**Product**
A pneumatic slit valve actuator with its door. It opens and shuts the wafer slot between the transfer chamber and a process chamber of a 300 mm cluster tool.

**Who needs it**
Tool builders, and wafer fabs that order it from a catalogue as a spare. A leak or a particle stops the tool, so uptime counts for more than price: this is a premium product.

**Targets**
- 400 a year.
- Travel 85 mm at about 120 mm/s; when open, the door stands at least 60 mm from its seat.
- Stays shut with one atmosphere (1.9 kN) on either side of the door.
- Seats evenly where the seat is up to 2° out of square about either axis.
- Withstands a 50 N sideways push on the door's end.
- Air-carrying parts stand 1 MPa.
- At most 18 kg.
- A million cycles between overhauls.

**What it fits**
- Chamber underside at 45° to the stroke. Four M8 bolts, 118 mm apart across, 57 mm above and 63 mm below the stroke axis; two 6 mm dowels, 64 mm either side of it and 18 mm below.
- Flat seat square to the stroke, 183 mm from the mounting face along the axis, round a slot of 320 × 40 mm.
- Room at the seat: 385 × 75 mm.
- Room under the chamber: 360 mm along the stroke axis from the mounting face, 210 × 210 mm across, with fittings and leads.
- Air at 0.55 MPa through quarter-inch tube.
- "Open" and "closed" signals to 24 V DC inputs, 40 mA at most.

**Environment**
- Door side: high vacuum, wafers, traces of fluorine cleaning gas. No exposed grease, no trapped air.
- Other side: room air.

**The maker**
A precision machine shop without foundry or moulding presses. Tooling is limited to simple, cheap dies. One fitter builds each unit with hand tools.

The designer's answer:

**What the seal asks for**

A seal line of 338 × 57 mm clears the 320 × 40 mm slot all round. It is 768 mm long and encloses 19,130 mm², so one atmosphere is 1.9 kN. With the process chamber vented, that force pushes the door off its seat; with the transfer chamber vented, it pushes the door on. I want at least 5 N/mm left on the seal in the first case.

**Design decisions**

1. **One straight push.** The seat is square to the stroke, so the door can travel straight onto it without rubbing. A toggle would let an 80 mm cylinder (2.8 kN) do the work, but its pivots would rub in vacuum and its force would change with the seat's height.

2. **A 125 mm bore.** At 0.55 MPa it closes with 0.55 × 12,272 = 6.75 kN and opens, less the 36 mm rod, with 6.19 kN. Against the atmosphere 4.8 kN remains, or 6.3 N/mm. A 100 mm bore gives 4.3 kN and leaves only 3.1 N/mm. The seat stops the door at 68 mm of the 85 mm travel, so the piston never reaches its front stop and the full thrust stays on the seal.

3. **A wedge housing.** A 142 mm square 6061 block, cut at 45°, joins cylinder and chamber. Its 96 mm pocket opens in the sloping face as an ellipse that the pocket's floor cuts short, 96 × 119 mm, and an oval O-ring of 110 × 159 mm runs round it. The thrust pulls 4.8 kN on the four M8 bolts and slides the face with another 4.8 kN. If friction is ignored, the two dowels carry that at 84 MPa. Windows in three sides give access to the coupling.

4. **A welded bellows.** A sliding shaft seal would carry grease and wear dust into the vacuum. The bellows, 52 × 38 mm, has room air inside, and its 1.9 N/mm costs at most 162 N over the full travel. A guided middle ring keeps it from bowing.

5. **A guided shaft, loosely coupled.** The 19 mm shaft runs in a bronze bush with two 16 mm lands, 49 mm between centres, with a grease room between them. Bolted rigidly to the piston rod, it would fight the rod's own bush. So a hollow nut on the rod slides 0.75 mm each way round a stud on the shaft. The guide bush comes out downwards through the housing floor, with the bellows left whole.

6. **A key against twist.** A bellows must not carry torque. A hand's 50 N at 164.5 mm is 8.2 N m, or 1.0 kN on a 6 mm key at 8 mm radius: 37 MPa on its 14 × 2 mm flank. The single 4 mm dowels at bush and yoke see about 39 MPa in shear.

7. **A gimbal that is set, then clamped.** Two degrees over 338 mm is 12 mm, and the seal stands only 1.3 mm proud, so a rigid door can't work. A free gimbal would rub in vacuum at every cycle. Here a pin and a cross bar let the door find its seat once; then caps and clamps lock both.

8. **A steel bar behind an aluminium door.** Each half of the door puts 3.4 kN on the bar, centred 95 mm out. Where the 21.9 mm arm begins, 23 mm out, the bar alone would see 3,375 × 72 / 1,034 = about 240 MPa in every cycle. Hence tempered 420 stainless and 5 mm fillets. The door plates share the bending; I estimate 190 MPa beside the hub and 270 MPa in the fillet, still to be tested.

9. **A ring that keeps metal off metal.** The 4.5 mm perfluoroelastomer ring, 90 Shore, sits in a dovetail 3.2 mm deep. The groove has 19.1 mm² for 15.9 mm² of cord, 83% full, so the ring can bulge and swell.

10. **Two telescoping shields.** They hide the bellows from the wafers. When open, the outer one stops 2.5 mm above the pocket floor; at the seat the two still overlap by 2.5 mm.

11. **Air and signals.** Two swivel elbows take the quarter-inch tube. Two reed switches on a rail sense a magnet in the piston. Their leads are coiled and bound with ties beside the cylinder, and no cable moves.

**How 400 a year are made**

- Cylinder tube: 6063 extrusion, because its switch rails and port rib run the full length. Its die is the one larger tool; a quote must show that it pays.
- Covers, piston, piston rod, coupling, shaft, guide, bushes, shields, yoke blank, pin and cross bar: turned, with the seats that must run true cut in one chucking where possible.
- Housing, the yoke's ears, caps, clamps and door plates: milled, with inside corners rounded for the cutter.
- Window cover and tab washer: laser cut and bent.
- Bumpers and door gasket: cut from sheet on steel-rule dies.
- Bought: bellows, seals, retaining rings, switches, elbows, key and screws. Screws in vacuum are drilled through and silver-plated.

**Order of assembly**

1. Nut the piston to its rod, slide it into the tube, and close both ends with covers and retaining rings.
2. Fit bellows, bush and shaft to the guide, weld both seams and test with helium (beyond hand tools; who does it has to be settled). Draw the bush, grease it and put it back.
3. Screw this unit into the housing.
4. Pass the stud through nut and thrust washer, and tighten it in the shaft to 20 N m. Press on the inner shield.
5. Lay the tab washer on the rod, lower the housing while the nut is spun in through the windows, tighten the nut and bend four tabs. Bolt the cylinder to the housing.
6. Add yoke and outer shield, then bar, pin and caps, then the door and its clamps.
7. Fit elbows, switches, flange O-ring and window cover.
8. With the unit bolted to the chamber (the window cover comes off for the two lower bolts), shut the door on its seat by air, hands clear, lock the valve and tighten all twelve gimbal screws.

For service, taking off the cylinder and the coupling gives access to the guide bush.

**Check against the brief**

- Travel 85 mm: met. Door 60 mm clear: met, 67 mm from the ring to the seat.
- 120 mm/s: to be tested; the tube must pass 120 × 12,272 mm³/s = 1.5 litres a second.
- Shut against 1.9 kN: met on force while the air is on, with 4.8 kN left; missed if the air fails with the process chamber vented. Leak rate: to be tested.
- Seat 2° out about either axis: met, with 4° about one and 2.3° about the other. With 2° about both at once, the pin caps would touch the door; unless the buyer rules that out, their 1.4 mm of room must grow.
- 50 N on the door's end: met, with 37 MPa on the key and 39 MPa in the dowels; 304 stainless yields at about 205 MPa, or 118 MPa in shear.
- 1 MPa: met, with 64 / 3.2 = 20 MPa of hoop stress in the tube at the cover seats and 1.25 × (64 / 13)² = 30 MPa of bending in the rear plate, against yields of about 170 and 240 MPa; the elbows are rated for it. The door and bar are sized for thrust at 0.55 MPa only.
- 18 kg: met, 16.1 kg.
- Room under the chamber: met without the check valve named below, 321.5 mm on the axis and about 190 × 190 mm across, but only if the buyer lets the 210 mm lie off centre: elbows reach 111 mm from the axis, the ties on the leads 109 mm. Room at the seat: met, 350 × 68 mm.
- Chamber bolts, dowels and seat distance: met, with bolts at ±59, +57 and −63 mm, dowels at ±64 and −18 mm, seat at 183 mm.
- Signals: met, by two switches rated 24 V DC, 40 mA.
- Clean vacuum: vent paths and shields are provided; particles are to be tested, and so are the FKM seals and silver plating in fluorine gas.
- A million cycles: to be tested, above all on bellows and bar.
- Price: not costed.

**Weak spots still open**

- Without a seat to stop it, the ram runs to 85 mm and the shields part; a bench run needs a dummy seat.
- The door's groove leaves 1.4 mm of metal at the long edges, and 1.15 mm where the cutter enters; if trial cuts bend it, the door must be widened.
- A ring softer than 90 Shore could let the door's middle touch the seat. Even at 90 Shore, the squeeze at (6,750 + 1,940) / 768 = 11.3 N/mm, with the transfer chamber vented, must be worked out.
- Nothing but air holds the door shut; there is no brake.

The worst of them: if the air fails while someone cleans the open process chamber, 1.9 kN throws the door open beside their hands. There the need to stay shut is missed. Before release, a pilot-operated check valve with a hand release, not yet in the model that follows, must trap the air at the closing port; its fit within the 210 mm, its drag on the 120 mm/s and how long it holds have to be worked out and tested.

design.py (build123d, millimetres) builds the pieces and their assembly, and ends with product, the parts list, where each made piece names the folder of its shop programs. Its other words: bodies: what moves as one, the first standing still; joins: how the copies of a body hold; joints: a tree, each at 0 in the pose drawn; holds_by: the pair that keeps a setting, or hand, or load; flexible: thin and springy; stops: copies that meet at the end of a range; springs: their two ends; cables: drawn only; order: each copy with the way it comes from, and how far; show: about six seconds of the product at work; stands: false if it is held, hung or bolted down; mounted: what a wall, door or bench holds; part_of: the larger machine; carries: the load of its use; yearly: how many are made in a year; spec: the ratings, loads, sizes and flows of such a product; drives: what moves each axis; tools: tool points with their payload. Part 1 of 2:

FILE: design.py
"""Pneumatic slit valve actuator with its door, for a 300 mm wafer cluster tool.

A 125 mm compact cylinder carries a wedge housing that bolts under the transfer chamber at 45 degrees.
Its rod drives, through a floating coupling, a keyed, bellows-sealed shaft with a yoke; the door sits in the yoke
on a two-axis gimbal that is clamped once the door has found its seat.
"""
from math import acos, atan, cos, degrees, radians, sin, tan

from build123d import *


# ---------------------------------------------------------------- standard parts
PITCH = {3: 0.5, 4: 0.7, 5: 0.8, 6: 1, 8: 1.25, 12: 1.75}  # ISO 261, coarse
TAP_DRILL = {3: 2.5, 4: 3.3, 5: 4.2, 6: 5, 8: 6.8, 12: 10.2}
CLEAR = {3: 3.4, 4: 4.5, 5: 5.5, 6: 6.6, 8: 9}  # ISO 273, medium
CAP_HEAD = {3: (5.5, 2.5), 4: (7, 3), 5: (8.5, 4), 6: (10, 5), 12: (18, 10)}  # ISO 4762: head, key
WASHER = {5: (5.3, 10, 1), 6: (6.4, 12, 1.6)}  # ISO 7089: bore, outside, thickness
M5_SEAT_D = 9.5  # counterbore for an M5 cap screw
DRILL_POINT = 140
MOUTH = 0.3  # countersink of a tapped hole
EDGE = 0.5  # lead-in and edge break of turned pieces
SLIP, CLAMP_PLAY, PRESS = 0.04, 0.08, 0.04  # on the diameter: locating, in a milled cradle, and the ground pin's interference
DOWEL_D, DOWEL_L = 4, 10  # ISO 2338, m6
DOWEL_IN, DOWEL_ROOM = 6, 1.5  # pressed in so far, with room under it
DOWEL_PRESS_D, DOWEL_SLIP_D = DOWEL_D - 0.02, DOWEL_D + 0.02  # reamed: in the piece that holds it, and in the one that comes off
CSK_D, CSK_H = 6.72, 1.86  # ISO 10642 M3
SCREW_VENT_D, DOWEL_FLAT = 1, 0.2  # screws and dowels in vacuum let the air out of their holes
DOVETAIL_ENTRY = 0.5  # the cutter's way in is so much wider than the groove's floor
FLANGE_CORD, FLANGE_DOVETAIL = 3.53, (6, 3, 2.8, 60)  # AS568 200 series; the groove's floor, mouth, depth and wall angle
DOOR_CORD, DOOR_DOVETAIL = 4.5, (8.2, 4, 3.2, 55)  # 90 Shore; it has room to bulge and to swell, and keeps the metal off the seat
DOOR_LIP_EDGE = 0.1  # the groove's lips are broken, so that they don't cut the ring

# ---------------------------------------------------------------- stroke
STROKE = 85  # the seat stops the door before the piston's end
OUT = 64  # how far the rod stands out of its open position
SEATED = 68  # where the door meets the chamber's seat
BAR_G = 5.5  # air supply
SPEED = 120  # mm/s, about as fast as the air leaves through a 1/4 inch tube

# ---------------------------------------------------------------- cylinder tube
SIDE, TUBE_L, BORE = 142, 183, 125
HALF = SIDE / 2
CORNER, LOBE, SUNK = 8, 23, 3  # corner chamfer, corner lobe, depth of the sides between the lobes
RAIL_W, RAIL_MOUTH, RAIL_LIP, RAIL_SLOT_W, RAIL_DEEP = 9, 4.4, 1.4, 6, 3.8  # T slot for DIN 562 M3 square nuts
RIB_Y, RIB_W, RIB_FOOT = 82, 33, 38
BOLT_PITCH, BOLT_HOLE, BOLT_SEAT_D, BOLT_SEAT_DEEP, BOLT_L = 114, 12.5, 20, 20, 180
BOLTS = [(i * BOLT_PITCH / 2, j * BOLT_PITCH / 2) for i in (-1, 1) for j in (-1, 1)]
PORT_END = 24.5
PORT_Z = (PORT_END, TUBE_L - PORT_END)  # close, open
PORT_D, PORT_PITCH, PORT_TAP, PORT_DRILL, PORT_WAY = 17.1, 1.411, (13.8, 16), 14.7, 7  # 3/8 NPT, ASME B1.20.1: 10.3 of full thread, and the tap's lead
RIB_HOLE_Z, RIB_TAP = (39.5, 133), (7, 9)  # M4, for a valve bracket
SEAT_D, SEAT_DEEP = 128, 20  # seats of the end covers
CLIP_GROOVE_D, CLIP_GROOVE_W, CLIP_Z = 132, 4.15, 5  # DIN 472 128 x 4
CLIP_T, CLIP_B, CLIP_LUG, CLIP_HOLE, CLIP_GAP = 4, 10, 11, 4, 16
RAMP_D, RAMP_ANGLE = SEAT_D + 2, 20  # leads a cover's O-ring in at the mouth, and again out of the retaining ring's groove
RAMP_L = (RAMP_D - SEAT_D) / 2 / tan(radians(RAMP_ANGLE))
RELIEF_D, RELIEF_Z, RELIEF_ANGLE = 126.8, PORT_Z[1] - PORT_WAY / 2 - 1, 15  # the piston's seal passes the port untouched and is then led into the bore
BORE_END_Z = RELIEF_Z - (RELIEF_D - BORE) / 2 / tan(radians(RELIEF_ANGLE))
TUBE_IN = [(RAMP_D, 0), (SEAT_D, RAMP_L), (SEAT_D, SEAT_DEEP), (BORE, SEAT_DEEP, EDGE), (BORE, BORE_END_Z), (RELIEF_D, RELIEF_Z),
           (RELIEF_D, TUBE_L - SEAT_DEEP), (SEAT_D, TUBE_L - SEAT_DEEP), (SEAT_D, TUBE_L - RAMP_L), (RAMP_D, TUBE_L)]
TUBE_GROOVES = [(CLIP_GROOVE_D, z, CLIP_GROOVE_W) for z in (CLIP_Z, TUBE_L - CLIP_Z - CLIP_GROOVE_W)]

# ---------------------------------------------------------------- end covers, from their outer faces
COVER_Z = CLIP_Z + CLIP_T
COVER_END_PLAY = 0.2  # lets the retaining ring into its groove; the air holds the cover on the ring
COVER_D, COVER_LAND = SEAT_D - 0.1, SEAT_DEEP - COVER_Z - COVER_END_PLAY
COVER_BOSS_D = 112  # the ring round it leads the air from the port
COVER_RING, COVER_CORD = 124, 2.5
COVER_GROOVE = (COVER_RING + 0.2, 3.7, 3.4)  # root, from, width
BUMPER_D, BUMPER_BORE, BUMPER_T, BUMPER_SUNK = 76, 52, 3, 1
PISTON_T = 34
REAR_T = 14
PISTON_OPEN_Z = COVER_Z + REAR_T - BUMPER_SUNK + BUMPER_T
COLLAR_T = TUBE_L - COVER_Z - (PISTON_OPEN_Z + PISTON_T + STROKE) - BUMPER_T + BUMPER_SUNK
ROD_D, ROD_PLAY = 36, 0.08  # the chrome takes 0.03 of the play
ROD_BUSH_D, ROD_BUSH_L = 40, 14
ROD_BUSH_PRESS, ROD_BUSH_CLOSES = 0.08, 0.06  # pressed in, its bore closes to the rod's nominal size
ROD_SEAL_D, ROD_SEAL_H = 46, 7
ROD_SEAL_GROOVE = (ROD_SEAL_D, 2.5, ROD_SEAL_H + 0.3)
BUMPER_SEAT_D = BUMPER_D + 0.4


def cover_outside(thick):
    return [(COVER_D, 0, EDGE), (COVER_D, COVER_LAND, 0.3), (COVER_BOSS_D, COVER_LAND), (COVER_BOSS_D, thick, EDGE)]


REAR_OUT = cover_outside(REAR_T)
REAR_IN = [(0, 0), (0, REAR_T - BUMPER_SUNK), (BUMPER_SEAT_D, REAR_T - BUMPER_SUNK), (BUMPER_SEAT_D, REAR_T, 0.3)]
COLLAR_OUT = cover_outside(COLLAR_T)
ROD_BUSH_Z = COLLAR_T - BUMPER_SUNK - ROD_BUSH_L
COLLAR_IN = [(ROD_D + 0.5, 0, EDGE), (ROD_D + 0.5, ROD_BUSH_Z), (ROD_BUSH_D, ROD_BUSH_Z), (ROD_BUSH_D, COLLAR_T - BUMPER_SUNK, EDGE),
             (BUMPER_SEAT_D, COLLAR_T - BUMPER_SUNK), (BUMPER_SEAT_D, COLLAR_T, 0.3)]
ROD_BUSH_OUT = [(ROD_BUSH_D + ROD_BUSH_PRESS, 0, EDGE), (ROD_BUSH_D + ROD_BUSH_PRESS, ROD_BUSH_L, 0.3)]
ROD_BUSH_IN = [(ROD_D + ROD_BUSH_CLOSES, 0, 0.3), (ROD_D + ROD_BUSH_CLOSES, ROD_BUSH_L, EDGE)]

# ---------------------------------------------------------------- piston, from its rear face
PISTON_D, PISTON_RELIEF_D, PISTON_RELIEF_L = BORE - 0.6, 116, 3
SPIGOT_D, PISTON_NUT_ROOM, PISTON_NUT_SUNK = 22, 44, 23
WEAR_T = 1.5
WEAR_GROOVE = (BORE - 2 * WEAR_T - 0.06, 5, 7)
MAGNET_GROOVE = (115, 15.5, 5)  # lies under one switch when open, under the other when seated; they are set along their rail
PISTON_SEAL_GROOVE = (113, 23, 7)
PISTON_OUT = [(PISTON_RELIEF_D, 0, EDGE), (PISTON_RELIEF_D, PISTON_RELIEF_L), (PISTON_D, PISTON_RELIEF_L, EDGE), (PISTON_D, PISTON_T, EDGE)]
PISTON_IN = [(PISTON_NUT_ROOM, 0, EDGE), (PISTON_NUT_ROOM, PISTON_NUT_SUNK), (SPIGOT_D, PISTON_NUT_SUNK, EDGE), (SPIGOT_D, PISTON_T, 1)]

# ---------------------------------------------------------------- piston rod, from the shoulder on the piston
ROD_L, ROD_TIP_D, ROD_TIP_L, ROD_FLATS, ROD_FLATS_L = 135, 35, 17, 32, 15
ROD_THREAD, ROD_PITCH, ROD_TAP, ROD_DRILL = 22, 2.5, (30, 36), 19.5
TAIL_THREAD, TAIL_PITCH, TAIL_L, TAIL_NUT_AF, TAIL_NUT_H = 20, 1.5, 33, 30, 20  # DIN 985 lock nut
SPIGOT_L = PISTON_T - PISTON_NUT_SUNK - 3
TAIL_RELIEF = (17.6, -SPIGOT_L - 3, 3)
SPIGOT_CORD = 2
SPIGOT_GROOVE = (18.9, -5.2, 2.7)
ROD_OUT = [(TAIL_THREAD, -TAIL_L, 1.2), (TAIL_THREAD, -SPIGOT_L), (SPIGOT_D - SLIP, -SPIGOT_L, EDGE), (SPIGOT_D - SLIP, 0), (ROD_D - ROD_PLAY, 0, EDGE),
           (ROD_D - ROD_PLAY, ROD_L - ROD_TIP_L - 1.5), (ROD_TIP_D, ROD_L - ROD_TIP_L), (ROD_TIP_D, ROD_L, EDGE)]
PISTON_Z = PISTON_OPEN_Z + OUT
ROD_END_Z = PISTON_Z + PISTON_T + ROD_L

# ---------------------------------------------------------------- housing, from its base
SLOPE, SLOPE_Z = 45, 138.5  # the flange meets the axis at this height
FLANGE = Plane(origin=(0, 0, SLOPE_Z), x_dir=(-1, 0, 0), z_dir=(0, sin(radians(SLOPE)), cos(radians(SLOPE))))  # its y runs up the slope
FLANGE_TOP, FLANGE_LOW, FLANGE_R, FLANGE_STEP = 83.5, -100, 10, 5.3
FLANGE_BOLTS_X, FLANGE_BOLTS_UP, FLANGE_BOLTS_LOW = 59, 57, -63  # M8, 118 x 120
FLANGE_SEAT_D, FLANGE_SEAT_UNDER = 22, 25
FLANGE_DOWEL_X, FLANGE_DOWEL_AT, FLANGE_DOWEL_D, FLANGE_DOWEL_DEEP = 64, -18, 6, 8
OVAL_W, OVAL_L, OVAL_AT = 110, 159, -4.5
SNIFF_W, SNIFF_DEEP = 3, 2  # helium slots
BALL_STUD_AT, BALL_STUD_TAP = -58, (7, 8.5)
WINDOW_W, WINDOW_Z0, WINDOW_Z1, WINDOW_CUT, WINDOW_R, FRONT_WINDOW_DEEP = 93, 9.5, 93, 32, 10, 33
WINDOW = [(-WINDOW_W / 2, WINDOW_Z0), (WINDOW_W / 2, WINDOW_Z0), (WINDOW_W / 2, WINDOW_Z1 - WINDOW_CUT), (WINDOW_W / 2 - WINDOW_CUT, WINDOW_Z1), (-WINDOW_W / 2, WINDOW_Z1)]
BASE_BORE = 89
BOLT_TAP = (20, 23)
POCKET_D, POCKET_Z, POCKET_R = 96, 102.5, 5
GUIDE_FLANGE_D, GUIDE_FLANGE_T, GUIDE_PLAY, FLOOR_BORE = 70, 5, 0.2, 44
GUIDE_Z = POCKET_Z - GUIDE_FLANGE_T
GUIDE_SCREWS = [(i * 20.5, j * 15.5) for i in (-1, 1) for j in (-1, 1)]
GUIDE_DOWELS = [(i * 25.5, 0) for i in (-1, 1)]  # they set the guide square to the flange
GUARD_SCREW_Y, GUARD_SCREW_Z, GUARD_TAP = 52, 39, (12, 15)
TALL_HOLE_X, TALL_HOLE_Z, TALL_TAP = 48, 120.5, (8, 10)
MOUNT_X, MOUNT_Z, MOUNT_TAP = 54, 27, (7, 8.5)

# ---------------------------------------------------------------- window cover
GUARD_T, GUARD_BEND, GUARD_H, GUARD_LIFT, GUARD_FRONT, GUARD_BACK, GUARD_R = 1.5, 1.5, 102.5, 0.5, -72.5, 62, 3
GUARD_PLAY = 0.3  # a side, at the bends; the legs toe in until their ends lie on the housing
GUARD_TOE = degrees(atan(GUARD_PLAY / (GUARD_BACK - GUARD_FRONT)))
GUARD_CUT = 34  # the legs' corners follow the flange
VENT_L, VENT_W, VENT_Z, VENT_PITCH, VENTS = 51, 6.4, 77, 9.5, 3

# ---------------------------------------------------------------- floating coupling
TAB_T, TAB_BORE, TAB_RING, TAB_W, TAB_TIP, TAB_BEND, TABS = 0.8, 22.4, 30, 10, 20, 0.5, 8
TAB_BEND_AT = ROD_FLATS / 2 + 0.05 - TAB_BEND  # the bent tabs lie on the flats
TAB_DOWN, TAB_UP = (90, 8), (90, 4.5)  # angle and leg: onto the rod's flats, onto the nut's
NUT_AF, NUT_H = ROD_FLATS, 9
NUT_SHANK, NUT_BORE, NUT_FACE_D, NUT_FACE_H = 18, 13.5, 31, 0.6  # the raised face leaves room for the tabs' bends
NUT_CORNERS = 36
NUT_RELIEF = (18.4, -4, 4)
THRUST_BORE, THRUST_D, THRUST_T = 8.4, 23, 4  # DIN 6340 M8, tempered: it spreads the stud's preload on the shaft, and the nut slides on it in grease
NUT_RECESS_D, NUT_RECESS_Z = THRUST_D + 2, NUT_H - THRUST_T
NUT_OUT = [(ROD_THREAD, -NUT_SHANK, 1.8), (ROD_THREAD, 0), (NUT_FACE_D, 0), (NUT_FACE_D + 2 * NUT_FACE_H, NUT_FACE_H), (NUT_CORNERS, NUT_FACE_H, EDGE), (NUT_CORNERS, NUT_H, 1.5)]
NUT_IN = [(NUT_BORE, -NUT_SHANK, 0.3), (NUT_BORE, NUT_RECESS_Z, 0.3), (NUT_RECESS_D, NUT_RECESS_Z), (NUT_RECESS_D, NUT_H, EDGE)]
STUD_D, STUD_HEAD, STUD_HEAD_H, STUD_THREAD_L = 12, 17, 8, THRUST_T + 14  # from its shoulder
STUD_KEY, STUD_SOCKET, STUD_PILOT = 6, 5, (6.1, 6.5)  # hexagon socket and its depth; the drilled hole
END_FLOAT = 0.2  # the nut turns and slides on the tightened stud, 0.75 each way, so rod and shaft need not line up
STUD_GRIP = NUT_RECESS_Z + NUT_SHANK + END_FLOAT
STUD_END = -STUD_GRIP - STUD_HEAD_H
STUD_RELIEF = (6.2, 0, 2.5)
STUD_OUT = [(STUD_HEAD, STUD_END, EDGE), (STUD_HEAD, -STUD_GRIP, 0.3), (STUD_D, -STUD_GRIP), (STUD_D, 0, 0.2), (8, 0), (8, STUD_THREAD_L, 1)]
NUT_Z = ROD_END_Z + TAB_T
SHAFT_Z = NUT_Z + NUT_H

# ---------------------------------------------------------------- guide bush, from its flange's seat
SHAFT_D, SHAFT_PLAY = 19, 0.07  # the chrome takes 0.03 of the play
BUSH_D, BUSH_L, BUSH_RIM_D, BUSH_RIM, BUSH_LAND = 26, 61, FLOOR_BORE - 1, 4, 16  # it comes out through the housing's floor, and the bellows stays whole
BUSH_OUT = [(BUSH_RIM_D, -BUSH_RIM, 0.3), (BUSH_RIM_D, 0, 0.3), (BUSH_D - SLIP, 0), (BUSH_D - SLIP, BUSH_L, 1)]
BUSH_IN = [(SHAFT_D, -BUSH_RIM, EDGE), (SHAFT_D, BUSH_L, EDGE)]
GREASE_ROOM = (SHAFT_D + 2, BUSH_LAND - BUSH_RIM, BUSH_L + BUSH_RIM - 2 * BUSH_LAND)  # between the two lands, packed with PFPE grease
BUSH_SCREW_R, BUSH_TAP = 17, (7, 8.5)
BUSH_SCREWS = [(BUSH_SCREW_R * cos(radians(a)), BUSH_SCREW_R * sin(radians(a))) for a in range(45, 360, 90)]
BUSH_DOWEL = (-BUSH_SCREW_R, 0)
BREATHER_D, BREATHERS = 2.5, [(0, j * 16) for j in (-1, 1)]  # the bellows breathes through these
KEY_W, KEY_L, KEY_EDGE, KEY_PLAY = 6, 20, 0.3, 0.04  # DIN 6885 A 6 x 6: it keeps the door from turning and the bellows from twisting
KEY_SEAT_W = KEY_W - 0.02  # P9
KEY_R, KEY_Z = 6.7, 12  # its inner face and its middle; the guide's bore shuts it in

# ---------------------------------------------------------------- guide and bellows, from the guide's underside
SHIELD_IN_D, SHIELD_IN_BORE, SHIELD_IN_L, SHIELD_PRESS = 60, 57.6, 73, 0.09
BELLOWS_D, BELLOWS_BORE, BELLOWS_END, BELLOWS_FOLDS, BELLOWS_LEAF = 52, 38, 1.5, 30, 0.4
MID_RING_T, MID_SLEEVE_BORE, MID_SLEEVE_D, MID_SLEEVE_L = 2, BUSH_D + 0.3, 29, 23  # the middle ring rides on the bush, so the air inside can't bow the bellows
WELD_PILOT_D = BELLOWS_BORE - 0.1
GUIDE_SPIGOT_Z, GUIDE_LIP_Z = 15.5, 24
GUIDE_L = GUIDE_LIP_Z + BELLOWS_END
GUIDE_LIP_GROOVE = (46, GUIDE_LIP_Z - BELLOWS_END - 3, 3)  # leaves a weld lip as thick as the bellows' ring
GUIDE_ROOM_D, GUIDE_ROOM_DEEP = FLOOR_BORE, 13.5  # the coupling runs into it and ends 1.2 short of the bush
GUIDE_OUT = [(GUIDE_FLANGE_D - GUIDE_PLAY, 0, EDGE), (GUIDE_FLANGE_D - GUIDE_PLAY, GUIDE_FLANGE_T, 0.3), (SHIELD_IN_BORE + SHIELD_PRESS, GUIDE_FLANGE_T),
             (SHIELD_IN_BORE + SHIELD_PRESS, GUIDE_SPIGOT_Z, EDGE), (BELLOWS_D, GUIDE_SPIGOT_Z), (BELLOWS_D, GUIDE_LIP_Z), (WELD_PILOT_D, GUIDE_LIP_Z), (WELD_PILOT_D, GUIDE_L, 0.3)]
GUIDE_IN = [(GUIDE_ROOM_D, 0, EDGE), (GUIDE_ROOM_D, GUIDE_ROOM_DEEP), (BUSH_D, GUIDE_ROOM_DEEP, EDGE), (BUSH_D, GUIDE_L, 0.3)]
GUIDE_CORD, GUIDE_SEAL_D, GUIDE_GROOVE_W, GUIDE_GROOVE_DEEP = 2, 62, 2.7, 1.5
GUIDE_TAP = (8.7, 10)
SHIELD_IN_OUT = [(SHIELD_IN_D, 0, 0.2), (SHIELD_IN_D, SHIELD_IN_L, 0.3)]
SHIELD_IN_IN = [(SHIELD_IN_BORE, 0, EDGE), (SHIELD_IN_BORE, SHIELD_IN_L, 0.2)]
BUSH_Z = TUBE_L + GUIDE_Z + GUIDE_ROOM_DEEP

# ---------------------------------------------------------------- shaft, in one piece with the head that closes the bellows
SHAFT_FLATS, SHAFT_FLATS_Z, SHAFT_FLATS_L, SHAFT_FLATS_R = 16, 3, 14, 3.5
SHAFT_L, SHAFT_FILLET, SHAFT_TAP = 153.2, 1.5, (17, 20)
HEAD_D, HEAD_H, HEAD_TAP = 44, 9.5, (7.3, 8.5)  # the yoke's pilot, above the weld lip
HEAD_LIP_Z = SHAFT_L + BELLOWS_END
HEAD_TOP = HEAD_LIP_Z + BELLOWS_END + HEAD_H
SHAFT_OUT = [(SHAFT_D - SHAFT_PLAY, 0, EDGE), (SHAFT_D - SHAFT_PLAY, SHAFT_L), (WELD_PILOT_D, SHAFT_L, 0.3), (WELD_PILOT_D, HEAD_LIP_Z), (BELLOWS_D, HEAD_LIP_Z),
             (BELLOWS_D, HEAD_TOP - HEAD_H), (HEAD_D - SLIP, HEAD_TOP - HEAD_H), (HEAD_D - SLIP, HEAD_TOP, EDGE)]
KEYWAY_R, KEYWAY_L = KEY_R - 0.3, BUSH_Z + KEY_Z + KEY_L / 2 - (SHAFT_Z - OUT) + 2  # open at the shaft's end
YOKE_DOWEL = (17.5, 0)  # in line with the keyway
HEAD_SLOT_R, HEAD_SLOT_L = YOKE_DOWEL[0] - DOWEL_D / 2 - 0.3, HEAD_H - 0.5  # takes that dowel, and vents under the yoke's rim
YOKE_SCREWS = [(i * 14, j * 10) for i in (-1, 1) for j in (-1, 1)]
BELLOWS_Z = TUBE_L + GUIDE_Z + GUIDE_LIP_Z
BELLOWS_L = SHAFT_Z + HEAD_LIP_Z - BELLOWS_Z

# ---------------------------------------------------------------- yoke, from the outer shield's top
SHIELD_D, SHIELD_BORE, SHIELD_L = 65, 62.4, 81.5
SHIELD_OUT = [(SHIELD_D, -SHIELD_L, 0.3), (SHIELD_D, 0, 0.3)]
SHIELD_INSIDE = [(SHIELD_BORE, -SHIELD_L, 0.3), (SHIELD_BORE, 0, 0.3)]
SHIELD_SCREW_ANGLES, SHIELD_SCREW_Z, SHIELD_TAP = (-30, 150), -4, (6, 7.5)
SLIT_W, SLIT_L, SLIT_PITCH = 1, 9, 15  # the tongue between two slits gives to its screw
YOKE_SPIGOT_L, YOKE_RIM_D, YOKE_RIM_H, YOKE_CONE, YOKE_D = 8, 65, 0.5, 34, 88
YOKE_W, YOKE_GAP, YOKE_NECK, YOKE_EAR, YOKE_NECK_Z, YOKE_FLOOR, YOKE_H = 68, 31, 50, 54, 1, 11.5, 44.5
PIVOT_H, PIN_D = 32.5, 22
YOKE_CONE_Z = YOKE_RIM_H + (YOKE_D - YOKE_RIM_D) / 2 / tan(radians(YOKE_CONE))
YOKE_OUT = [(SHIELD_BORE - 0.06, -YOKE_SPIGOT_L, EDGE), (SHIELD_BORE - 0.06, 0), (YOKE_RIM_D, 0), (YOKE_RIM_D, YOKE_RIM_H), (YOKE_D, YOKE_CONE_Z), (YOKE_D, YOKE_H)]
YOKE_IN = [(HEAD_D, -YOKE_SPIGOT_L, EDGE), (HEAD_D, 0), (0, 0), (0, YOKE_H)]
YOKE_SEAT_Z = 6
LEAN = 30  # of the cap screws
EAR_R, CAP_SCREW_R, CAP_SCREW_Y, NOTCH_W = 23.6, 17.2, 25, 11
WING_SEAT, NOTCH_SEAT = -27, -12  # along the screws: the port side's ear, the other ear
NOTCH_R = CAP_SCREW_R - NOTCH_W / 2
CAP_T, CAP_TOP, CAP_GAP, CAP_CORNER = (YOKE_W - YOKE_GAP) / 2, 16, 0.5, 4
YOKE_Z = SHAFT_Z + HEAD_TOP
PIVOT_Z = YOKE_Z + PIVOT_H

# ---------------------------------------------------------------- cross bar and door, from the pivot
BAR_D, BAR_L = 22, 294
HUB_D, HUB_L, HUB_FOOT, HUB_FILLET, HUB_W = 33, 32.8, 40.6, 5, YOKE_GAP - 0.4  # the hub's fillets centre the door in its notch
ARM_D, JOURNAL_D = BAR_D - CLAMP_PLAY, PIN_D - CLAMP_PLAY
BAR_OUT = [(ARM_D, -BAR_L / 2, 1), (ARM_D, -HUB_FOOT / 2), (HUB_D, -HUB_L / 2), (HUB_D, HUB_L / 2), (ARM_D, HUB_FOOT / 2), (ARM_D, BAR_L / 2, 1)]
PIN_LAND = 28
PIN_OUT = [(JOURNAL_D, -YOKE_W / 2, 1), (JOURNAL_D, -PIN_LAND / 2 - 1), (PIN_D + PRESS, -PIN_LAND / 2), (PIN_D + PRESS, PIN_LAND / 2), (JOURNAL_D, PIN_LAND / 2 + 1), (JOURNAL_D, YOKE_W / 2, 1)]
DOOR_L, DOOR_W, DOOR_R = 350, 68, 10.5
BACK_TOP, BACK_BEVEL, BACK_STEP_X, BACK_STEP_Z, BACK_END_BEVEL = 22.8, 14.7, 108.5, 6.2, 1.5
YOKE_PLAY, YOKE_NOTCH_CORNER = 1.4, 5
BAND, FACE_T, GASKET_W, GASKET_T = 2.4, 8.8, 6, 3
GASKET_IN, GASKET_ROOM = 0.3, 1  # the gasket is squeezed 20% and bulges into these gaps
DOOR_SCREW_Y, DOOR_SCREW_X, DOOR_SEAT_D, DOOR_SEAT_Z, FACE_TAP = 19, (53, 160.5), 10.5, 13, (7.5, 8.7)
DOOR_SCREWS = [(i * x, j * DOOR_SCREW_Y) for x in DOOR_SCREW_X for i in (-1, 1) for j in (-1, 1)]
DOWEL_X, DOWEL_DEEP = 85, DOWEL_L / 2
DOOR_VENT_W, DOOR_VENT_DEEP, DOOR_VENTS = 2, 0.5, (-DOOR_SCREW_Y, 0, DOOR_SCREW_Y)  # join the gasket's gap and all holes to the vented screws
DOOR_SEAL_L, DOOR_SEAL_W, DOOR_SEAL_R = 338, 57, 12.5
CLAMP_X, CLAMP_L, CLAMP_W, CLAMP_R, CLAMP_TOP, CLAMP_CHEEK, CLAMP_SCREW_PITCH, CLAMP_SEAT_Z = 128, 38, 50, 17.5, 5.7, 5, 20, -0.5
CLAMP_HOLES = [(i * CLAMP_SCREW_PITCH / 2, j * DOOR_SCREW_Y) for i in (-1, 1) for j in (-1, 1)]
CLAMP_SCREWS = [(i * CLAMP_X + x, y) for i in (-1, 1) for x, y in CLAMP_HOLES]
YAW, TILT = 4, 2.3  # degrees each way, until the door meets the yoke

# ---------------------------------------------------------------- fittings and switches
ELBOW_TURN = (121, 17)  # close, open: degrees from +x toward +z
ELBOW_IN, ELBOW_NECK, ELBOW_AF, ELBOW_HEX_H, ELBOW_AXIS, ELBOW_STEM_D, ELBOW_BODY_D, ELBOW_REACH, ELBOW_TUBE, ELBOW_WAY = 10, 5.5, 18, 6, 22, 12, 13.5, 23.5, 6.35, 5
SWITCH_Z = (41, 115)  # open, closed
SWITCH_L, SWITCH_W, SWITCH_H, SWITCH_TAB, SWITCH_TAB_T = 23, 7, 11, 8, 2.8
SWITCH_Y, SWITCH_LEAD_X = -(RAIL_W + SWITCH_W) / 2 - 0.1, 1
LEAD_D, COIL_AT, COIL_R, COIL_STEP, TIE_BUNDLE, TIE_ANGLES = 3.4, (100, -2, 58), 16, 3.6, 9, (195, 135)
PLUG_L, PLUG_W, PLUG_T, PLUG_AT, PLUG_WAY, PLUG_DEEP, SLEEVE_L = 24, 13, 8, (87, 31, 61), (0, -0.5, 0.85), 6, 7
MOUNT_L, MOUNT_W, MOUNT_H, MOUNT_BASE = 17, 9.5, 7, 2

CUT = Mode.SUBTRACT
UP = (Align.CENTER, Align.CENTER, Align.MIN)
DOWN = (Align.CENTER, Align.CENTER, Align.MAX)


# ================================================================ shared features
def half_section(outside, inside=None):
    """The (r, z) corners of a turned piece from its (diameter, z, chamfer) lists, both from bottom to top."""
    inside = inside or [(0, outside[0][1]), (0, outside[-1][1])]
    ring = [(Vector(c[0] / 2, c[1]), c[2] if len(c) > 2 else 0) for c in outside + inside[::-1]]
    corners = []
    for k, (here, size) in enumerate(ring):
        near = (ring[k - 1][0], ring[(k + 1) % len(ring)][0])
        corners += [here + (other - here).normalized() * size for other in near] if size else [here]
    return [(p.X, p.Y) for p in corners]


def section(outside, inside=None):
    with BuildSketch(Plane.XZ) as half:
        Polygon(*half_section(outside, inside), align=None)
    return half.sketch


def groove(root, z, width, to):
    """The section of a groove from its root diameter out, or in, to another diameter."""
    low, high = sorted((root, to))
    return section([(high, z), (high, z + width)], [(low, z), (low, z + width)])


def point(d):
    return d / 2 / tan(radians(DRILL_POINT / 2))


def drilled(d, depth):
    """A blind hole into -z, with the drill's point."""
    with BuildPart() as hole:
        revolve(section([(0, -depth - point(d)), (d, -depth), (d, 0)], [(0, 0)]), Axis.Z)
    return hole.part


def tapped(d, depths, drill=None):
    """A blind thread into -z: the depths of thread and drill."""
    (thread, depth), drill = depths, drill or TAP_DRILL[d]
    with BuildPart() as hole:
        revolve(section([(0, -depth - point(drill)), (drill, -depth), (drill, -thread), (d, -thread), (d, -MOUTH), (d + 2 * MOUTH, 0)], [(0, 0)]), Axis.Z)
    return hole.part


def oval(length, width, radius):
    with BuildSketch() as flat:
        if radius < min(length, width) / 2:
            RectangleRounded(length, width, radius)
        else:
            SlotOverall(width, length, rotation=90)
    return flat.face().outer_wire()


def dovetail(size, length, width, radius, edge=0):
    """An O-ring's dovetail groove (floor, mouth, depth, angle) under z = 0, round an oval centre line; edge: the chamfer of its lips."""
    floor, mouth, depth, angle = size
    lip = depth - (floor - mouth) / 2 * tan(radians(angle))
    rim = [(0, mouth / 2 + edge), (edge, mouth / 2)] if edge else [(0, mouth / 2)]
    wall = [*rim, (lip, mouth / 2), (depth, floor / 2)]
    path = oval(length, width, radius)
    with BuildPart() as cut:
        with BuildSketch(Plane(path @ 0, x_dir=(0, 0, -1), z_dir=path % 0)):
            Polygon(*[(deep, -across) for deep, across in wall], *wall[::-1], align=None)
        sweep(path=path)
    return cut.part


def rims(piece, d, *heights):
    """The round edges of that diameter at those heights."""
    return [e for e in piece.edges().filter_by(GeomType.CIRCLE) if abs(2 * e.radius - d) < 0.01 and any(abs(e.arc_center.Z - z) < 0.01 for z in heights)]


def leaning(r, along, side=1):
    """(x, z) from the pivot of a point r out from it and some way along a cap screw."""
    c, s = cos(radians(LEAN)), sin(radians(LEAN))
    return side * (r * c - along * s), r * s + along * c


def cap_screw_plane(side, y, along, z=0):
    """On a cap screw's axis, with z toward its head and x away from the pivot."""
    (x, h), (dx, dz), (rx, rz) = leaning(CAP_SCREW_R, along, side), leaning(0, -1, side), leaning(1, 0, side)
    return Plane((x, y, z + h), x_dir=(rx, 0, rz), z_dir=(dx, 0, dz))


def flank_x(r, z):
    """Where the ear's flank, r out from the pivot, passes the height z."""
    return (r - z * sin(radians(LEAN))) / cos(radians(LEAN))


def radial(angle, r, z):
    way = Vector(cos(radians(angle)), sin(radians(angle)))
    return Plane(way * r + Vector(0, 0, z), x_dir=(0, 0, 1), z_dir=way)


def facing(at, way):
    return Plane(at, z_dir=way)


# ================================================================ cylinder
def tube_outline():
    """The extrusion: four corner lobes, a switch rail on three sides and the port rib on the fourth."""
    floor = HALF - SUNK
    lobe = [(floor, HALF - LOBE - SUNK), (HALF, HALF - LOBE), (HALF, HALF - CORNER)]
    rail = [(HALF - RAIL_DEEP, RAIL_SLOT_W / 2), (HALF - RAIL_LIP, RAIL_SLOT_W / 2), (HALF - RAIL_LIP, RAIL_MOUTH / 2), (HALF, RAIL_MOUTH / 2), (HALF, RAIL_W / 2), (floor, RAIL_W / 2)]
    rib = [(RIB_Y, RIB_W / 2), (floor, RIB_FOOT / 2)]
    corners = []
    for (c, s), middle in zip(((1, 0), (0, 1), (-1, 0), (0, -1)), (rail, rail, rail, rib)):
        half = middle + lobe
        corners += [(x * c - y * s, x * s + y * c) for x, y in [(x, -y) for x, y in half[::-1]] + half]
    return corners


def make_cylinder_tube():
    with BuildPart() as tube:
        with BuildSketch():
            Polygon(*tube_outline(), align=None)
            with Locations(*BOLTS):
                Circle(BOLT_HOLE / 2, mode=CUT)
        extrude(amount=TUBE_L)
        revolve(section(TUBE_IN), Axis.Z, mode=CUT)
        for ring in TUBE_GROOVES:
            revolve(groove(*ring, BORE), Axis.Z, mode=CUT)
        with Locations(facing((0, 0, CLIP_Z + CLIP_GROOVE_W), (0, 0, 1)), facing((0, 0, TUBE_L - CLIP_Z - CLIP_GROOVE_W), (0, 0, -1))):
            Cone(RAMP_D / 2, SEAT_D / 2, RAMP_L, align=UP, mode=CUT)  # on each groove's unloaded flank
        with Locations(*BOLTS):
            Cylinder(BOLT_SEAT_D / 2, BOLT_SEAT_DEEP, align=UP, mode=CUT)
        with Locations(*[facing((0, -RIB_Y, z), (0, -1, 0)) for z in PORT_Z]):
            add(tapped(PORT_D, PORT_TAP, PORT_DRILL), mode=CUT)
            Cylinder(PORT_WAY / 2, RIB_Y / 2, align=DOWN, mode=CUT)
        with Locations(*[facing((0, -RIB_Y, z), (0, -1, 0)) for z in RIB_HOLE_Z]):
            add(tapped(4, RIB_TAP), mode=CUT)
    return tube.part


def make_rear_plate():
    with BuildPart() as plate:
        revolve(section(REAR_OUT, REAR_IN), Axis.Z)
        revolve(groove(*COVER_GROOVE, SEAT_D), Axis.Z, mode=CUT)
    return plate.part


def make_rod_collar():
    with BuildPart() as collar:
        revolve(section(COLLAR_OUT, COLLAR_IN), Axis.Z)
        revolve(groove(*COVER_GROOVE, SEAT_D), Axis.Z, mode=CUT)
        revolve(groove(*ROD_SEAL_GROOVE, ROD_D), Axis.Z, mode=CUT)
    return collar.part


def make_rod_bush():
    with BuildPart() as bush:
        revolve(section(ROD_BUSH_OUT, ROD_BUSH_IN), Axis.Z)
    return bush.part


def make_bumper():
    with BuildPart() as bumper:
        with BuildSketch():
            Circle(BUMPER_D / 2)
            Circle(BUMPER_BORE / 2, mode=CUT)
        extrude(amount=BUMPER_T)
    return bumper.part


def make_piston():
    with BuildPart() as piston:
        revolve(section(PISTON_OUT, PISTON_IN), Axis.Z)
        for ring in (WEAR_GROOVE, MAGNET_GROOVE, PISTON_SEAL_GROOVE):
            revolve(groove(*ring, BORE), Axis.Z, mode=CUT)
    return piston.part


def make_piston_rod():
    with BuildPart() as rod:
        revolve(section(ROD_OUT), Axis.Z)
        for ring in (TAIL_RELIEF, SPIGOT_GROOVE):
            revolve(groove(*ring, ROD_D), Axis.Z, mode=CUT)
        with Locations((0, 0, ROD_L)):
            add(tapped(ROD_THREAD, ROD_TAP, ROD_DRILL), mode=CUT)
        with BuildSketch(Plane.YZ.shift_origin((0, 0, ROD_L))):  # spanner flats, their edges broken for the tabs
            Polygon((ROD_FLATS / 2, -ROD_FLATS_L), (ROD_D, -ROD_FLATS_L), (ROD_D, 0), (ROD_FLATS / 2 - EDGE, 0), (ROD_FLATS / 2, -EDGE), align=None)
            mirror(about=Plane.YZ)
        extrude(amount=ROD_D, both=True, mode=CUT)
    return rod.part


# ================================================================ housing and cover
def make_housing():
    rise = HALF * tan(radians(SLOPE))
    with BuildPart() as housing:
        with BuildSketch(Plane.YZ):
            Polygon((-HALF, 0), (HALF, 0), (HALF, SLOPE_Z - rise), (-HALF, SLOPE_Z + rise), align=None)
        extrude(amount=HALF, both=True)
        for end, deep in ((FLANGE_TOP, 4 * FLANGE_R), (FLANGE_LOW, FLANGE_STEP)):  # the flange's outline: right through at the tip, a step at the low side
            with BuildSketch(FLANGE):
                with Locations((0, end)):
                    Rectangle(SIDE + 2, 6 * FLANGE_R)
                with Locations((0, (FLANGE_TOP + FLANGE_LOW) / 2)):
                    RectangleRounded(SIDE, FLANGE_TOP - FLANGE_LOW, FLANGE_R, mode=CUT)
            extrude(amount=-deep, mode=CUT)
        # windows to the coupling
        with BuildSketch(Plane.YZ) as window:
            Polygon(*WINDOW, align=None)
            fillet(window.vertices(), WINDOW_R)
        extrude(amount=HALF, both=True, mode=CUT)
        with BuildSketch(Plane.XZ.offset(HALF)):
            with Locations((0, (WINDOW_Z0 + WINDOW_Z1) / 2)):
                RectangleRounded(WINDOW_W, WINDOW_Z1 - WINDOW_Z0, WINDOW_R)
        extrude(amount=-FRONT_WINDOW_DEEP, mode=CUT)
        # base
        Cylinder(BASE_BORE / 2, WINDOW_Z0 + WINDOW_R, align=UP, mode=CUT)
        with Locations(*[facing((x, y, 0), (0, 0, -1)) for x, y in BOLTS]):
            add(tapped(12, BOLT_TAP), mode=CUT)
        # vacuum pocket and the guide's seat
        with BuildPart(Plane.XY.offset(POCKET_Z), mode=CUT) as pocket:
            Cylinder(POCKET_D / 2, SIDE, align=UP)
            fillet(pocket.edges().sort_by(Axis.Z)[0], POCKET_R)
        with Locations((0, 0, POCKET_Z)):
            CounterBoreHole(FLOOR_BORE / 2, GUIDE_FLANGE_D / 2, GUIDE_FLANGE_T, depth=POCKET_Z - WINDOW_Z1 + WINDOW_R)
            with Locations(*GUIDE_SCREWS):
                Cylinder(CLEAR[4] / 2, POCKET_Z - WINDOW_Z1 + WINDOW_R, align=DOWN, mode=CUT)
        with Locations(*[(x, y, GUIDE_Z) for x, y in GUIDE_DOWELS]):
            CounterSinkHole(DOWEL_SLIP_D / 2, DOWEL_SLIP_D / 2 + MOUTH, GUIDE_Z - WINDOW_Z1 + 1, 90)
        with Locations(*[(x, y, WINDOW_Z1) for x, y in GUIDE_SCREWS if y > 0]):
            Cylinder(CAP_HEAD[4][0] / 2 + 1, WINDOW_R, align=DOWN, mode=CUT)  # spot faces in the window's slope
        # chamber flange
        with Locations(FLANGE):
            with Locations((0, OVAL_AT)):
                add(dovetail(FLANGE_DOVETAIL, OVAL_W, OVAL_L, OVAL_W / 2), mode=CUT)
                Box(SIDE, SNIFF_W, SNIFF_DEEP, align=DOWN, mode=CUT)
                with GridLocations(OVAL_W, 0, 2, 1):
                    Cylinder((FLANGE_DOVETAIL[0] + DOVETAIL_ENTRY) / 2, FLANGE_DOVETAIL[2], align=DOWN, mode=CUT)  # the cutter's way in
            with Locations(*[(i * FLANGE_BOLTS_X, at) for i in (-1, 1) for at in (FLANGE_BOLTS_UP, FLANGE_BOLTS_LOW)]):
                Cylinder(CLEAR[8] / 2, FLANGE_SEAT_UNDER + 3, align=DOWN, mode=CUT)
            with Locations(*[(i * FLANGE_BOLTS_X, FLANGE_BOLTS_UP, -FLANGE_SEAT_UNDER) for i in (-1, 1)]):
                Cylinder(FLANGE_SEAT_D / 2, 2 * FLANGE_SEAT_D, align=DOWN, mode=CUT)
            with Locations(*[(i * FLANGE_DOWEL_X, FLANGE_DOWEL_AT) for i in (-1, 1)]):
                add(drilled(FLANGE_DOWEL_D, FLANGE_DOWEL_DEEP), mode=CUT)
            with Locations((0, BALL_STUD_AT)):
                add(tapped(4, BALL_STUD_TAP), mode=CUT)
        # threads for the cover, a bracket and the tie mounts
        for i in (-1, 1):
            with Locations(facing((i * HALF, GUARD_SCREW_Y, GUARD_SCREW_Z), (i, 0, 0))):
                add(tapped(6, GUARD_TAP), mode=CUT)
            with Locations(facing((i * TALL_HOLE_X, -HALF, TALL_HOLE_Z), (0, -1, 0))):
                add(tapped(4, TALL_TAP), mode=CUT)
            with Locations(facing((i * MOUNT_X, HALF, MOUNT_Z), (0, 1, 0))):
                add(tapped(3, MOUNT_TAP), mode=CUT)
    return housing.part


def guard_leg(y):
    """How far the inside of the cover's leg lies from the middle."""
    return HALF + (GUARD_BACK - y) * tan(radians(GUARD_TOE))

def make_window_cover():
    with BuildPart() as cover:
        with BuildSketch():
            with BuildLine():
                FilletPolyline(*[(i * guard_leg(y), y) for i, y in ((-1, SIDE), (-1, GUARD_FRONT), (1, GUARD_FRONT), (1, SIDE))], radius=GUARD_BEND)
                offset(amount=GUARD_T, side=Side.RIGHT)
            make_face()
        extrude(amount=GUARD_H)
        with BuildSketch(Plane.YZ) as leg:
            Polygon((-SIDE, 0), (GUARD_BACK, 0), (GUARD_BACK, GUARD_H - GUARD_CUT), (GUARD_BACK - GUARD_CUT, GUARD_H), (-SIDE, GUARD_H), align=None)
            fillet(leg.vertices(), GUARD_R)
            with Locations((GUARD_SCREW_Y, GUARD_SCREW_Z - GUARD_LIFT)):
                Circle(CLEAR[6] / 2, mode=CUT)
        extrude(amount=SIDE, both=True, mode=Mode.INTERSECT)
        with BuildSketch(Plane.XZ):
            with Locations((0, VENT_Z)), GridLocations(0, VENT_PITCH, 1, VENTS):
                SlotOverall(VENT_L, VENT_W)
        extrude(amount=SIDE, mode=CUT)
    return cover.part


# ================================================================ coupling
def tab_section(angle, leg, up):
    """A tab from the ring outward, bent through an angle toward +z (up = 1) or -z."""
    a, centre = radians(angle), Vector(TAB_BEND_AT, TAB_T / 2 + up * (TAB_BEND + TAB_T / 2))
    at = lambda r, turn: centre + Vector(sin(turn), -up * cos(turn)) * r
    tip, root = Vector(cos(a), up * sin(a)) * leg, Vector(TAB_BORE / 2 + 1 - TAB_BEND_AT, 0)
    inner, outer = TAB_BEND, TAB_BEND + TAB_T
    with BuildSketch(Plane.XZ) as tab:
        with BuildLine():
            for r in (inner, outer):
                ThreePointArc(at(r, 0), at(r, a / 2), at(r, a))
            Polyline(at(inner, a), at(inner, a) + tip, at(outer, a) + tip, at(outer, a))
            Polyline(at(inner, 0), at(inner, 0) + root, at(outer, 0) + root, at(outer, 0))
        make_face()
    return tab.sketch


def make_tab_washer():
    with BuildPart() as washer:
        with BuildSketch():
            Circle(TAB_RING / 2)
            with PolarLocations(0, TABS // 2, start_angle=360 / TABS):
                Rectangle(TAB_TIP, TAB_W, align=(Align.MIN, Align.CENTER))
            Circle(TAB_BORE / 2, mode=CUT)
        extrude(amount=TAB_T)
        for turn in (0, 180):
            extrude(Rot(Z=turn) * tab_section(*TAB_UP, 1), TAB_W / 2, both=True)
            extrude(Rot(Z=turn + 90) * tab_section(*TAB_DOWN, -1), TAB_W / 2, both=True)
    return washer.part


def make_coupling_nut():
    with BuildPart() as nut:
        revolve(section(NUT_OUT, NUT_IN), Axis.Z)
        revolve(groove(*NUT_RELIEF, NUT_CORNERS), Axis.Z, mode=CUT)
        with BuildSketch():
            RegularPolygon(NUT_AF / 2, 6, major_radius=False, rotation=30)
        extrude(amount=NUT_SHANK, both=True, mode=Mode.INTERSECT)
    return nut.part


def make_coupling_stud():
    with BuildPart() as stud:
        revolve(section(STUD_OUT), Axis.Z)
        revolve(groove(*STUD_RELIEF, STUD_HEAD), Axis.Z, mode=CUT)
        with Locations(facing((0, 0, STUD_END), (0, 0, -1))):
            add(drilled(*STUD_PILOT), mode=CUT)
        with BuildSketch(Plane.XY.offset(STUD_END)):
            RegularPolygon(STUD_KEY / 2, 6, major_radius=False)
        extrude(amount=STUD_SOCKET, mode=CUT)
    return stud.part


# ================================================================ bellows unit and shields
def make_guide():
    with BuildPart() as guide:
        revolve(section(GUIDE_OUT, GUIDE_IN), Axis.Z)
        revolve(groove(*GUIDE_LIP_GROOVE, SHIELD_IN_BORE), Axis.Z, mode=CUT)
        revolve(groove(GUIDE_SEAL_D - GUIDE_GROOVE_W, 0, GUIDE_GROOVE_DEEP, GUIDE_SEAL_D + GUIDE_GROOVE_W), Axis.Z, mode=CUT)
        with Locations(*[facing((x, y, 0), (0, 0, -1)) for x, y in GUIDE_SCREWS]):
            add(tapped(4, GUIDE_TAP), mode=CUT)
        with Locations(*[facing((x, y, GUIDE_ROOM_DEEP), (0, 0, -1)) for x, y in BUSH_SCREWS]):
            add(tapped(3, BUSH_TAP), mode=CUT)
        with Locations(*[facing(at, (0, 0, -1)) for at in (*GUIDE_DOWELS, (*BUSH_DOWEL, GUIDE_ROOM_DEEP))]):
            add(drilled(DOWEL_PRESS_D, DOWEL_IN + DOWEL_ROOM), mode=CUT)
        with Locations(*BREATHERS):
            Hole(BREATHER_D / 2)
    return guide.part


def make_guide_bush():
    with BuildPart() as bush:
        revolve(section(BUSH_OUT, BUSH_IN), Axis.Z)
        revolve(groove(*GREASE_ROOM, SHAFT_D - 1), Axis.Z, mode=CUT)
        with BuildSketch(Plane.YZ):  # the key's window
            with Locations((0, KEY_Z)):
                SlotOverall(KEY_L, KEY_SEAT_W, rotation=90)
        extrude(amount=BUSH_D, mode=CUT)
        with Locations(*[facing((x, y, -BUSH_RIM), (0, 0, -1)) for x, y in BUSH_SCREWS]):
            CounterSinkHole(CLEAR[3] / 2, CSK_D / 2, BUSH_RIM, 90)
        with Locations(BUSH_DOWEL):
            Hole(DOWEL_SLIP_D / 2)
        with Locations(*BREATHERS):
            Hole(BREATHER_D / 2)
    return bush.part


def make_shaft():
    with BuildPart() as shaft:
        revolve(section(SHAFT_OUT), Axis.Z)
        fillet(rims(shaft, SHAFT_D - SHAFT_PLAY, SHAFT_L), SHAFT_FILLET)
        with Locations(facing((0, 0, 0), (0, 0, -1))):
            add(tapped(8, SHAFT_TAP), mode=CUT)
        with Locations(*[(x, y, HEAD_TOP) for x, y in YOKE_SCREWS]):
            add(tapped(5, HEAD_TAP), mode=CUT)
        with BuildSketch(Plane.YZ):  # spanner flats
            with Locations(*[(i * SHAFT_FLATS, SHAFT_FLATS_Z + SHAFT_FLATS_L / 2) for i in (-1, 1)]):
                RectangleRounded(SHAFT_FLATS, SHAFT_FLATS_L, SHAFT_FLATS_R)
        extrude(amount=SHAFT_D, both=True, mode=CUT)
        for floor, end, length, width in ((KEYWAY_R, 0, KEYWAY_L, KEY_W + KEY_PLAY), (HEAD_SLOT_R, HEAD_TOP, HEAD_SLOT_L, DOWEL_SLIP_D)):  # the keyway, and the slot for the yoke's dowel
            with BuildSketch(Plane.YZ.offset(floor)):
                with Locations((0, end)):
                    SlotOverall(2 * length, width, rotation=90)
            extrude(amount=SHAFT_D, mode=CUT)
    return shaft.part


def make_inner_shield():
    with BuildPart() as shield:
        revolve(section(SHIELD_IN_OUT, SHIELD_IN_IN), Axis.Z)
    return shield.part


def make_outer_shield():
    with BuildPart() as shield:
        revolve(section(SHIELD_OUT, SHIELD_INSIDE), Axis.Z)
        with BuildSketch(Plane.YZ):
            with Locations((0, SHIELD_SCREW_Z)):
                Circle(CLEAR[3] / 2)
            with GridLocations(SLIT_PITCH, 0, 2, 1):
                SlotOverall(2 * SLIT_L, SLIT_W, rotation=90)
        extrude(amount=SHIELD_D, both=True, mode=CUT)
    return shield.part


# ================================================================ gimbal
def make_yoke():
    far = YOKE_D
    with BuildPart() as yoke:
        revolve(section(YOKE_OUT, YOKE_IN), Axis.Z)
        Box(far, YOKE_W, 2 * far, mode=Mode.INTERSECT)
        with Locations((0, 0, YOKE_FLOOR)):
            Box(far, YOKE_GAP, far, align=UP, mode=CUT)
        # both ears: cradle, cap faces and flanks
        with BuildSketch(Plane.XZ.shift_origin((0, 0, PIVOT_H))):
            Circle(PIN_D / 2)
            Rectangle(PIN_D, far, align=(Align.CENTER, Align.MIN))
            Polygon((0, 0), leaning(far, 0), leaning(far, 0, -1), align=None)
            Polygon(leaning(EAR_R, WING_SEAT - 5), leaning(far, WING_SEAT - 5), leaning(far, 0), leaning(EAR_R, 0), align=None)
            mirror(about=Plane.YZ)
        extrude(amount=far, both=True, mode=CUT)
        for side in (-1, 1):
            wing_z = PIVOT_H + leaning(NOTCH_R, WING_SEAT)[1]
            with BuildSketch(Plane.YZ.offset(side * YOKE_NECK / 2)):  # the neck's flats, under the wings
                Polygon((-far, YOKE_NECK_Z), (far, YOKE_NECK_Z), (far, wing_z), (-far, wing_z), align=None)
            extrude(amount=side * far, mode=CUT)
            with BuildSketch(Plane.YZ.offset(side * YOKE_EAR / 2)):  # the port side's ear keeps its wings, the other only a ledge
                Polygon((0, wing_z), (far, wing_z), (far, far), (0, far), align=None)
            extrude(amount=side * far, mode=CUT)
            with BuildSketch(cap_screw_plane(side, 0, WING_SEAT, PIVOT_H)):
                with Locations((-NOTCH_W / 2, 0)):
                    Rectangle(far / 2, far, align=(Align.MIN, Align.CENTER))
            extrude(amount=NOTCH_W, mode=CUT)
            with BuildSketch(cap_screw_plane(side, CAP_SCREW_Y, NOTCH_SEAT, PIVOT_H)):  # the other ear's screws seat in notches
                with Locations((-NOTCH_W / 2, side * NOTCH_W / 2)):
                    RectangleRounded(far / 2, far / 2, NOTCH_W / 2, align=(Align.MIN, Align.MAX if side > 0 else Align.MIN))
            extrude(amount=NOTCH_SEAT - WING_SEAT + NOTCH_W, mode=CUT)
            with Locations(*[cap_screw_plane(side, j * CAP_SCREW_Y, 0, PIVOT_H) for j in (-1, 1)]):
                Cylinder(CLEAR[5] / 2, -WING_SEAT, align=UP, mode=CUT)
        with Locations(*[(x, y, YOKE_FLOOR) for x, y in YOKE_SCREWS]):
            CounterBoreHole(CLEAR[5] / 2, M5_SEAT_D / 2, YOKE_FLOOR - YOKE_SEAT_Z, depth=YOKE_FLOOR + YOKE_SPIGOT_L)
        with Locations(YOKE_DOWEL):
            Cylinder(DOWEL_PRESS_D / 2, YOKE_FLOOR, align=UP, mode=CUT)
        with Locations(*[radial(angle, SHIELD_BORE / 2, SHIELD_SCREW_Z) for angle in SHIELD_SCREW_ANGLES]):
            add(tapped(3, SHIELD_TAP), mode=CUT)
    return yoke.part


def make_pin_cap():
    with BuildPart() as cap:
        with BuildSketch(Plane.XZ) as face:
            top = flank_x(EAR_R, CAP_TOP)
            Polygon((0, CAP_GAP / cos(radians(LEAN))), leaning(EAR_R, CAP_GAP), (top, CAP_TOP), (-top, CAP_TOP), leaning(EAR_R, CAP_GAP, -1), align=None)
            fillet(face.vertices().group_by(Axis.Y)[-1], CAP_CORNER)
            Circle(PIN_D / 2, mode=CUT)
        extrude(amount=CAP_T / 2, both=True)
        with Locations(*[cap_screw_plane(side, 0, 0) for side in (-1, 1)]):
            Cylinder(5 / 2, CAP_TOP, align=DOWN, mode=CUT)  # M5, through
    return cap.part


def make_pivot_pin():
    with BuildPart() as pin:
        revolve(section(PIN_OUT), Axis.Z)
    return pin.part


def make_cross_bar():
    with BuildPart() as bar:
        revolve(section(BAR_OUT), Axis.Z)
        fillet(rims(bar, ARM_D, -HUB_FOOT / 2, HUB_FOOT / 2), HUB_FILLET)
        Box(HUB_D, HUB_W, BAR_L, mode=Mode.INTERSECT)  # the hub's flats lie between the ears
        with Locations(*[facing((0, j * HUB_W / 2, 0), (0, j, 0)) for j in (-1, 1)]):
            CounterSinkHole(PIN_D / 2, PIN_D / 2 + EDGE, HUB_W, 90)
    return bar.part


def make_door_clamp():
    with BuildPart() as clamp:
        with BuildSketch(Plane.YZ):
            with BuildLine():
                cheek = Vector(CLAMP_W / 2, CLAMP_TOP - CLAMP_CHEEK)
                blend = cheek.normalized().rotate(Axis.Z, -degrees(acos(CLAMP_R / cheek.length))) * CLAMP_R  # the slope is tangent to the back
                right = [(CLAMP_W / 2, CLAMP_TOP), (cheek.X, cheek.Y), (blend.X, blend.Y)]
                Polyline(*[(-y, z) for y, z in right[::-1]], *right)
                ThreePointArc(blend, (0, -CLAMP_R), (-blend.X, blend.Y))
            make_face()
            Circle(BAR_D / 2, mode=CUT)
            Rectangle(BAR_D, BAR_D, align=(Align.CENTER, Align.MIN), mode=CUT)
        extrude(amount=CLAMP_L / 2, both=True)
        with Locations(*[facing((x, y, -CLAMP_R), (0, 0, -1)) for x, y in CLAMP_HOLES]):
            CounterBoreHole(CLEAR[5] / 2, M5_SEAT_D / 2, CLAMP_R + CLAMP_SEAT_Z, depth=CLAMP_R + CLAMP_TOP)
    return clamp.part


# ================================================================ door
def make_door_back():
    with BuildPart() as back:
        with BuildSketch():
            RectangleRounded(DOOR_L, DOOR_W, DOOR_R)
        extrude(amount=BACK_TOP)
        with BuildSketch(Plane.YZ):
            Polygon((DOOR_W / 2 - BACK_BEVEL, 0), (DOOR_W / 2, 0), (DOOR_W / 2, BACK_BEVEL), align=None)
            mirror(about=Plane.YZ)
            Circle(BAR_D / 2)  # the cross bar's trough
        extrude(amount=DOOR_L / 2, both=True, mode=CUT)
        with Locations(*[(i * (BACK_STEP_X + DOOR_L / 4), 0) for i in (-1, 1)]):
            Box(DOOR_L / 2, DOOR_W, BACK_STEP_Z, align=UP, mode=CUT)  # lands for the clamps
        with BuildSketch(Plane.XZ):
            Polygon((DOOR_L / 2 - BACK_END_BEVEL, BACK_STEP_Z), (DOOR_L / 2, BACK_STEP_Z), (DOOR_L / 2, BACK_STEP_Z + BACK_END_BEVEL), align=None)
            mirror(about=Plane.YZ)
        extrude(amount=DOOR_W / 2, both=True, mode=CUT)
        with BuildSketch(Plane.XZ) as notch:  # room for the yoke
            top, flank = CAP_TOP + YOKE_PLAY, EAR_R + YOKE_PLAY
            Polygon((-flank_x(flank, -1), -1), (flank_x(flank, -1), -1), (flank_x(flank, top), top), (-flank_x(flank, top), top), align=None)
            fillet(notch.vertices().group_by(Axis.Y)[-1], YOKE_NOTCH_CORNER)
        extrude(amount=DOOR_W / 2, both=True, mode=CUT)
        with Locations(*[facing((x, y, 0), (0, 0, -1)) for x, y in DOOR_SCREWS]):
            CounterBoreHole(CLEAR[5] / 2, DOOR_SEAT_D / 2, DOOR_SEAT_Z, depth=BACK_TOP)
        with Locations(*CLAMP_SCREWS):
            Cylinder(5 / 2, BACK_TOP, align=UP, mode=CUT)  # M5, through
        with Locations(*[(i * DOWEL_X, 0, BACK_TOP) for i in (-1, 1)]):
            add(drilled(DOWEL_SLIP_D, DOWEL_DEEP + DOWEL_ROOM), mode=CUT)
    return back.part


def make_door_face():
    with BuildPart() as face:
        with BuildSketch():
            RectangleRounded(DOOR_L - 2 * GASKET_W, DOOR_W - 2 * GASKET_W, DOOR_R - GASKET_W)  # this land seats on the back plate
        extrude(amount=BAND)
        with Locations(*[(0, y) for y in DOOR_VENTS]):
            Box(DOOR_L, DOOR_VENT_W, DOOR_VENT_DEEP, align=UP, mode=CUT)
        with BuildSketch(Plane.XY.offset(BAND)):
            RectangleRounded(DOOR_L, DOOR_W, DOOR_R)
        extrude(amount=FACE_T)
        with Locations((0, 0, BAND + FACE_T)):
            add(dovetail(DOOR_DOVETAIL, DOOR_SEAL_L, DOOR_SEAL_W, DOOR_SEAL_R, DOOR_LIP_EDGE), mode=CUT)
            with Locations((0, DOOR_SEAL_W / 2)):
                Cylinder((DOOR_DOVETAIL[0] + DOVETAIL_ENTRY) / 2, DOOR_DOVETAIL[2], align=DOWN, mode=CUT)  # the cutter's way in
        with Locations(*[facing((x, y, 0), (0, 0, -1)) for x, y in DOOR_SCREWS]):
            add(tapped(5, FACE_TAP), mode=CUT)
        with Locations(*[facing((i * DOWEL_X, 0, 0), (0, 0, -1)) for i in (-1, 1)]):
            add(drilled(DOWEL_PRESS_D, DOWEL_DEEP + DOWEL_ROOM), mode=CUT)
    return face.part


def make_door_gasket():
    with BuildPart() as gasket:
        with BuildSketch():
            for inset, mode in ((GASKET_IN, Mode.ADD), (GASKET_W - GASKET_ROOM, CUT)):
                RectangleRounded(DOOR_L - 2 * inset, DOOR_W - 2 * inset, DOOR_R - inset, mode=mode)
        extrude(amount=GASKET_T)
    return gasket.part


# ================================================================ bought parts
def make_cap_screw(d, length, vented=False):
    head, key = CAP_HEAD[d]
    with BuildPart() as screw:
        revolve(section([(d, -length, min(0.12 * d, 0.6)), (d, 0), (head, 0), (head, d, d / 10)]), Axis.Z)
        with BuildSketch(Plane.XY.offset(d)):
            RegularPolygon(key / 2, 6, major_radius=False)
        extrude(amount=-0.55 * d, mode=CUT)
        if vented:
            Hole(SCREW_VENT_D / 2)
    return screw.part


def make_countersunk_screw(length):
    with BuildPart() as screw:
        revolve(section([(3, -length, 0.36), (3, -CSK_H), (CSK_D, 0)]), Axis.Z)
        with BuildSketch():
            RegularPolygon(2 / 2, 6, major_radius=False)
        extrude(amount=-1.1, mode=CUT)
    return screw.part
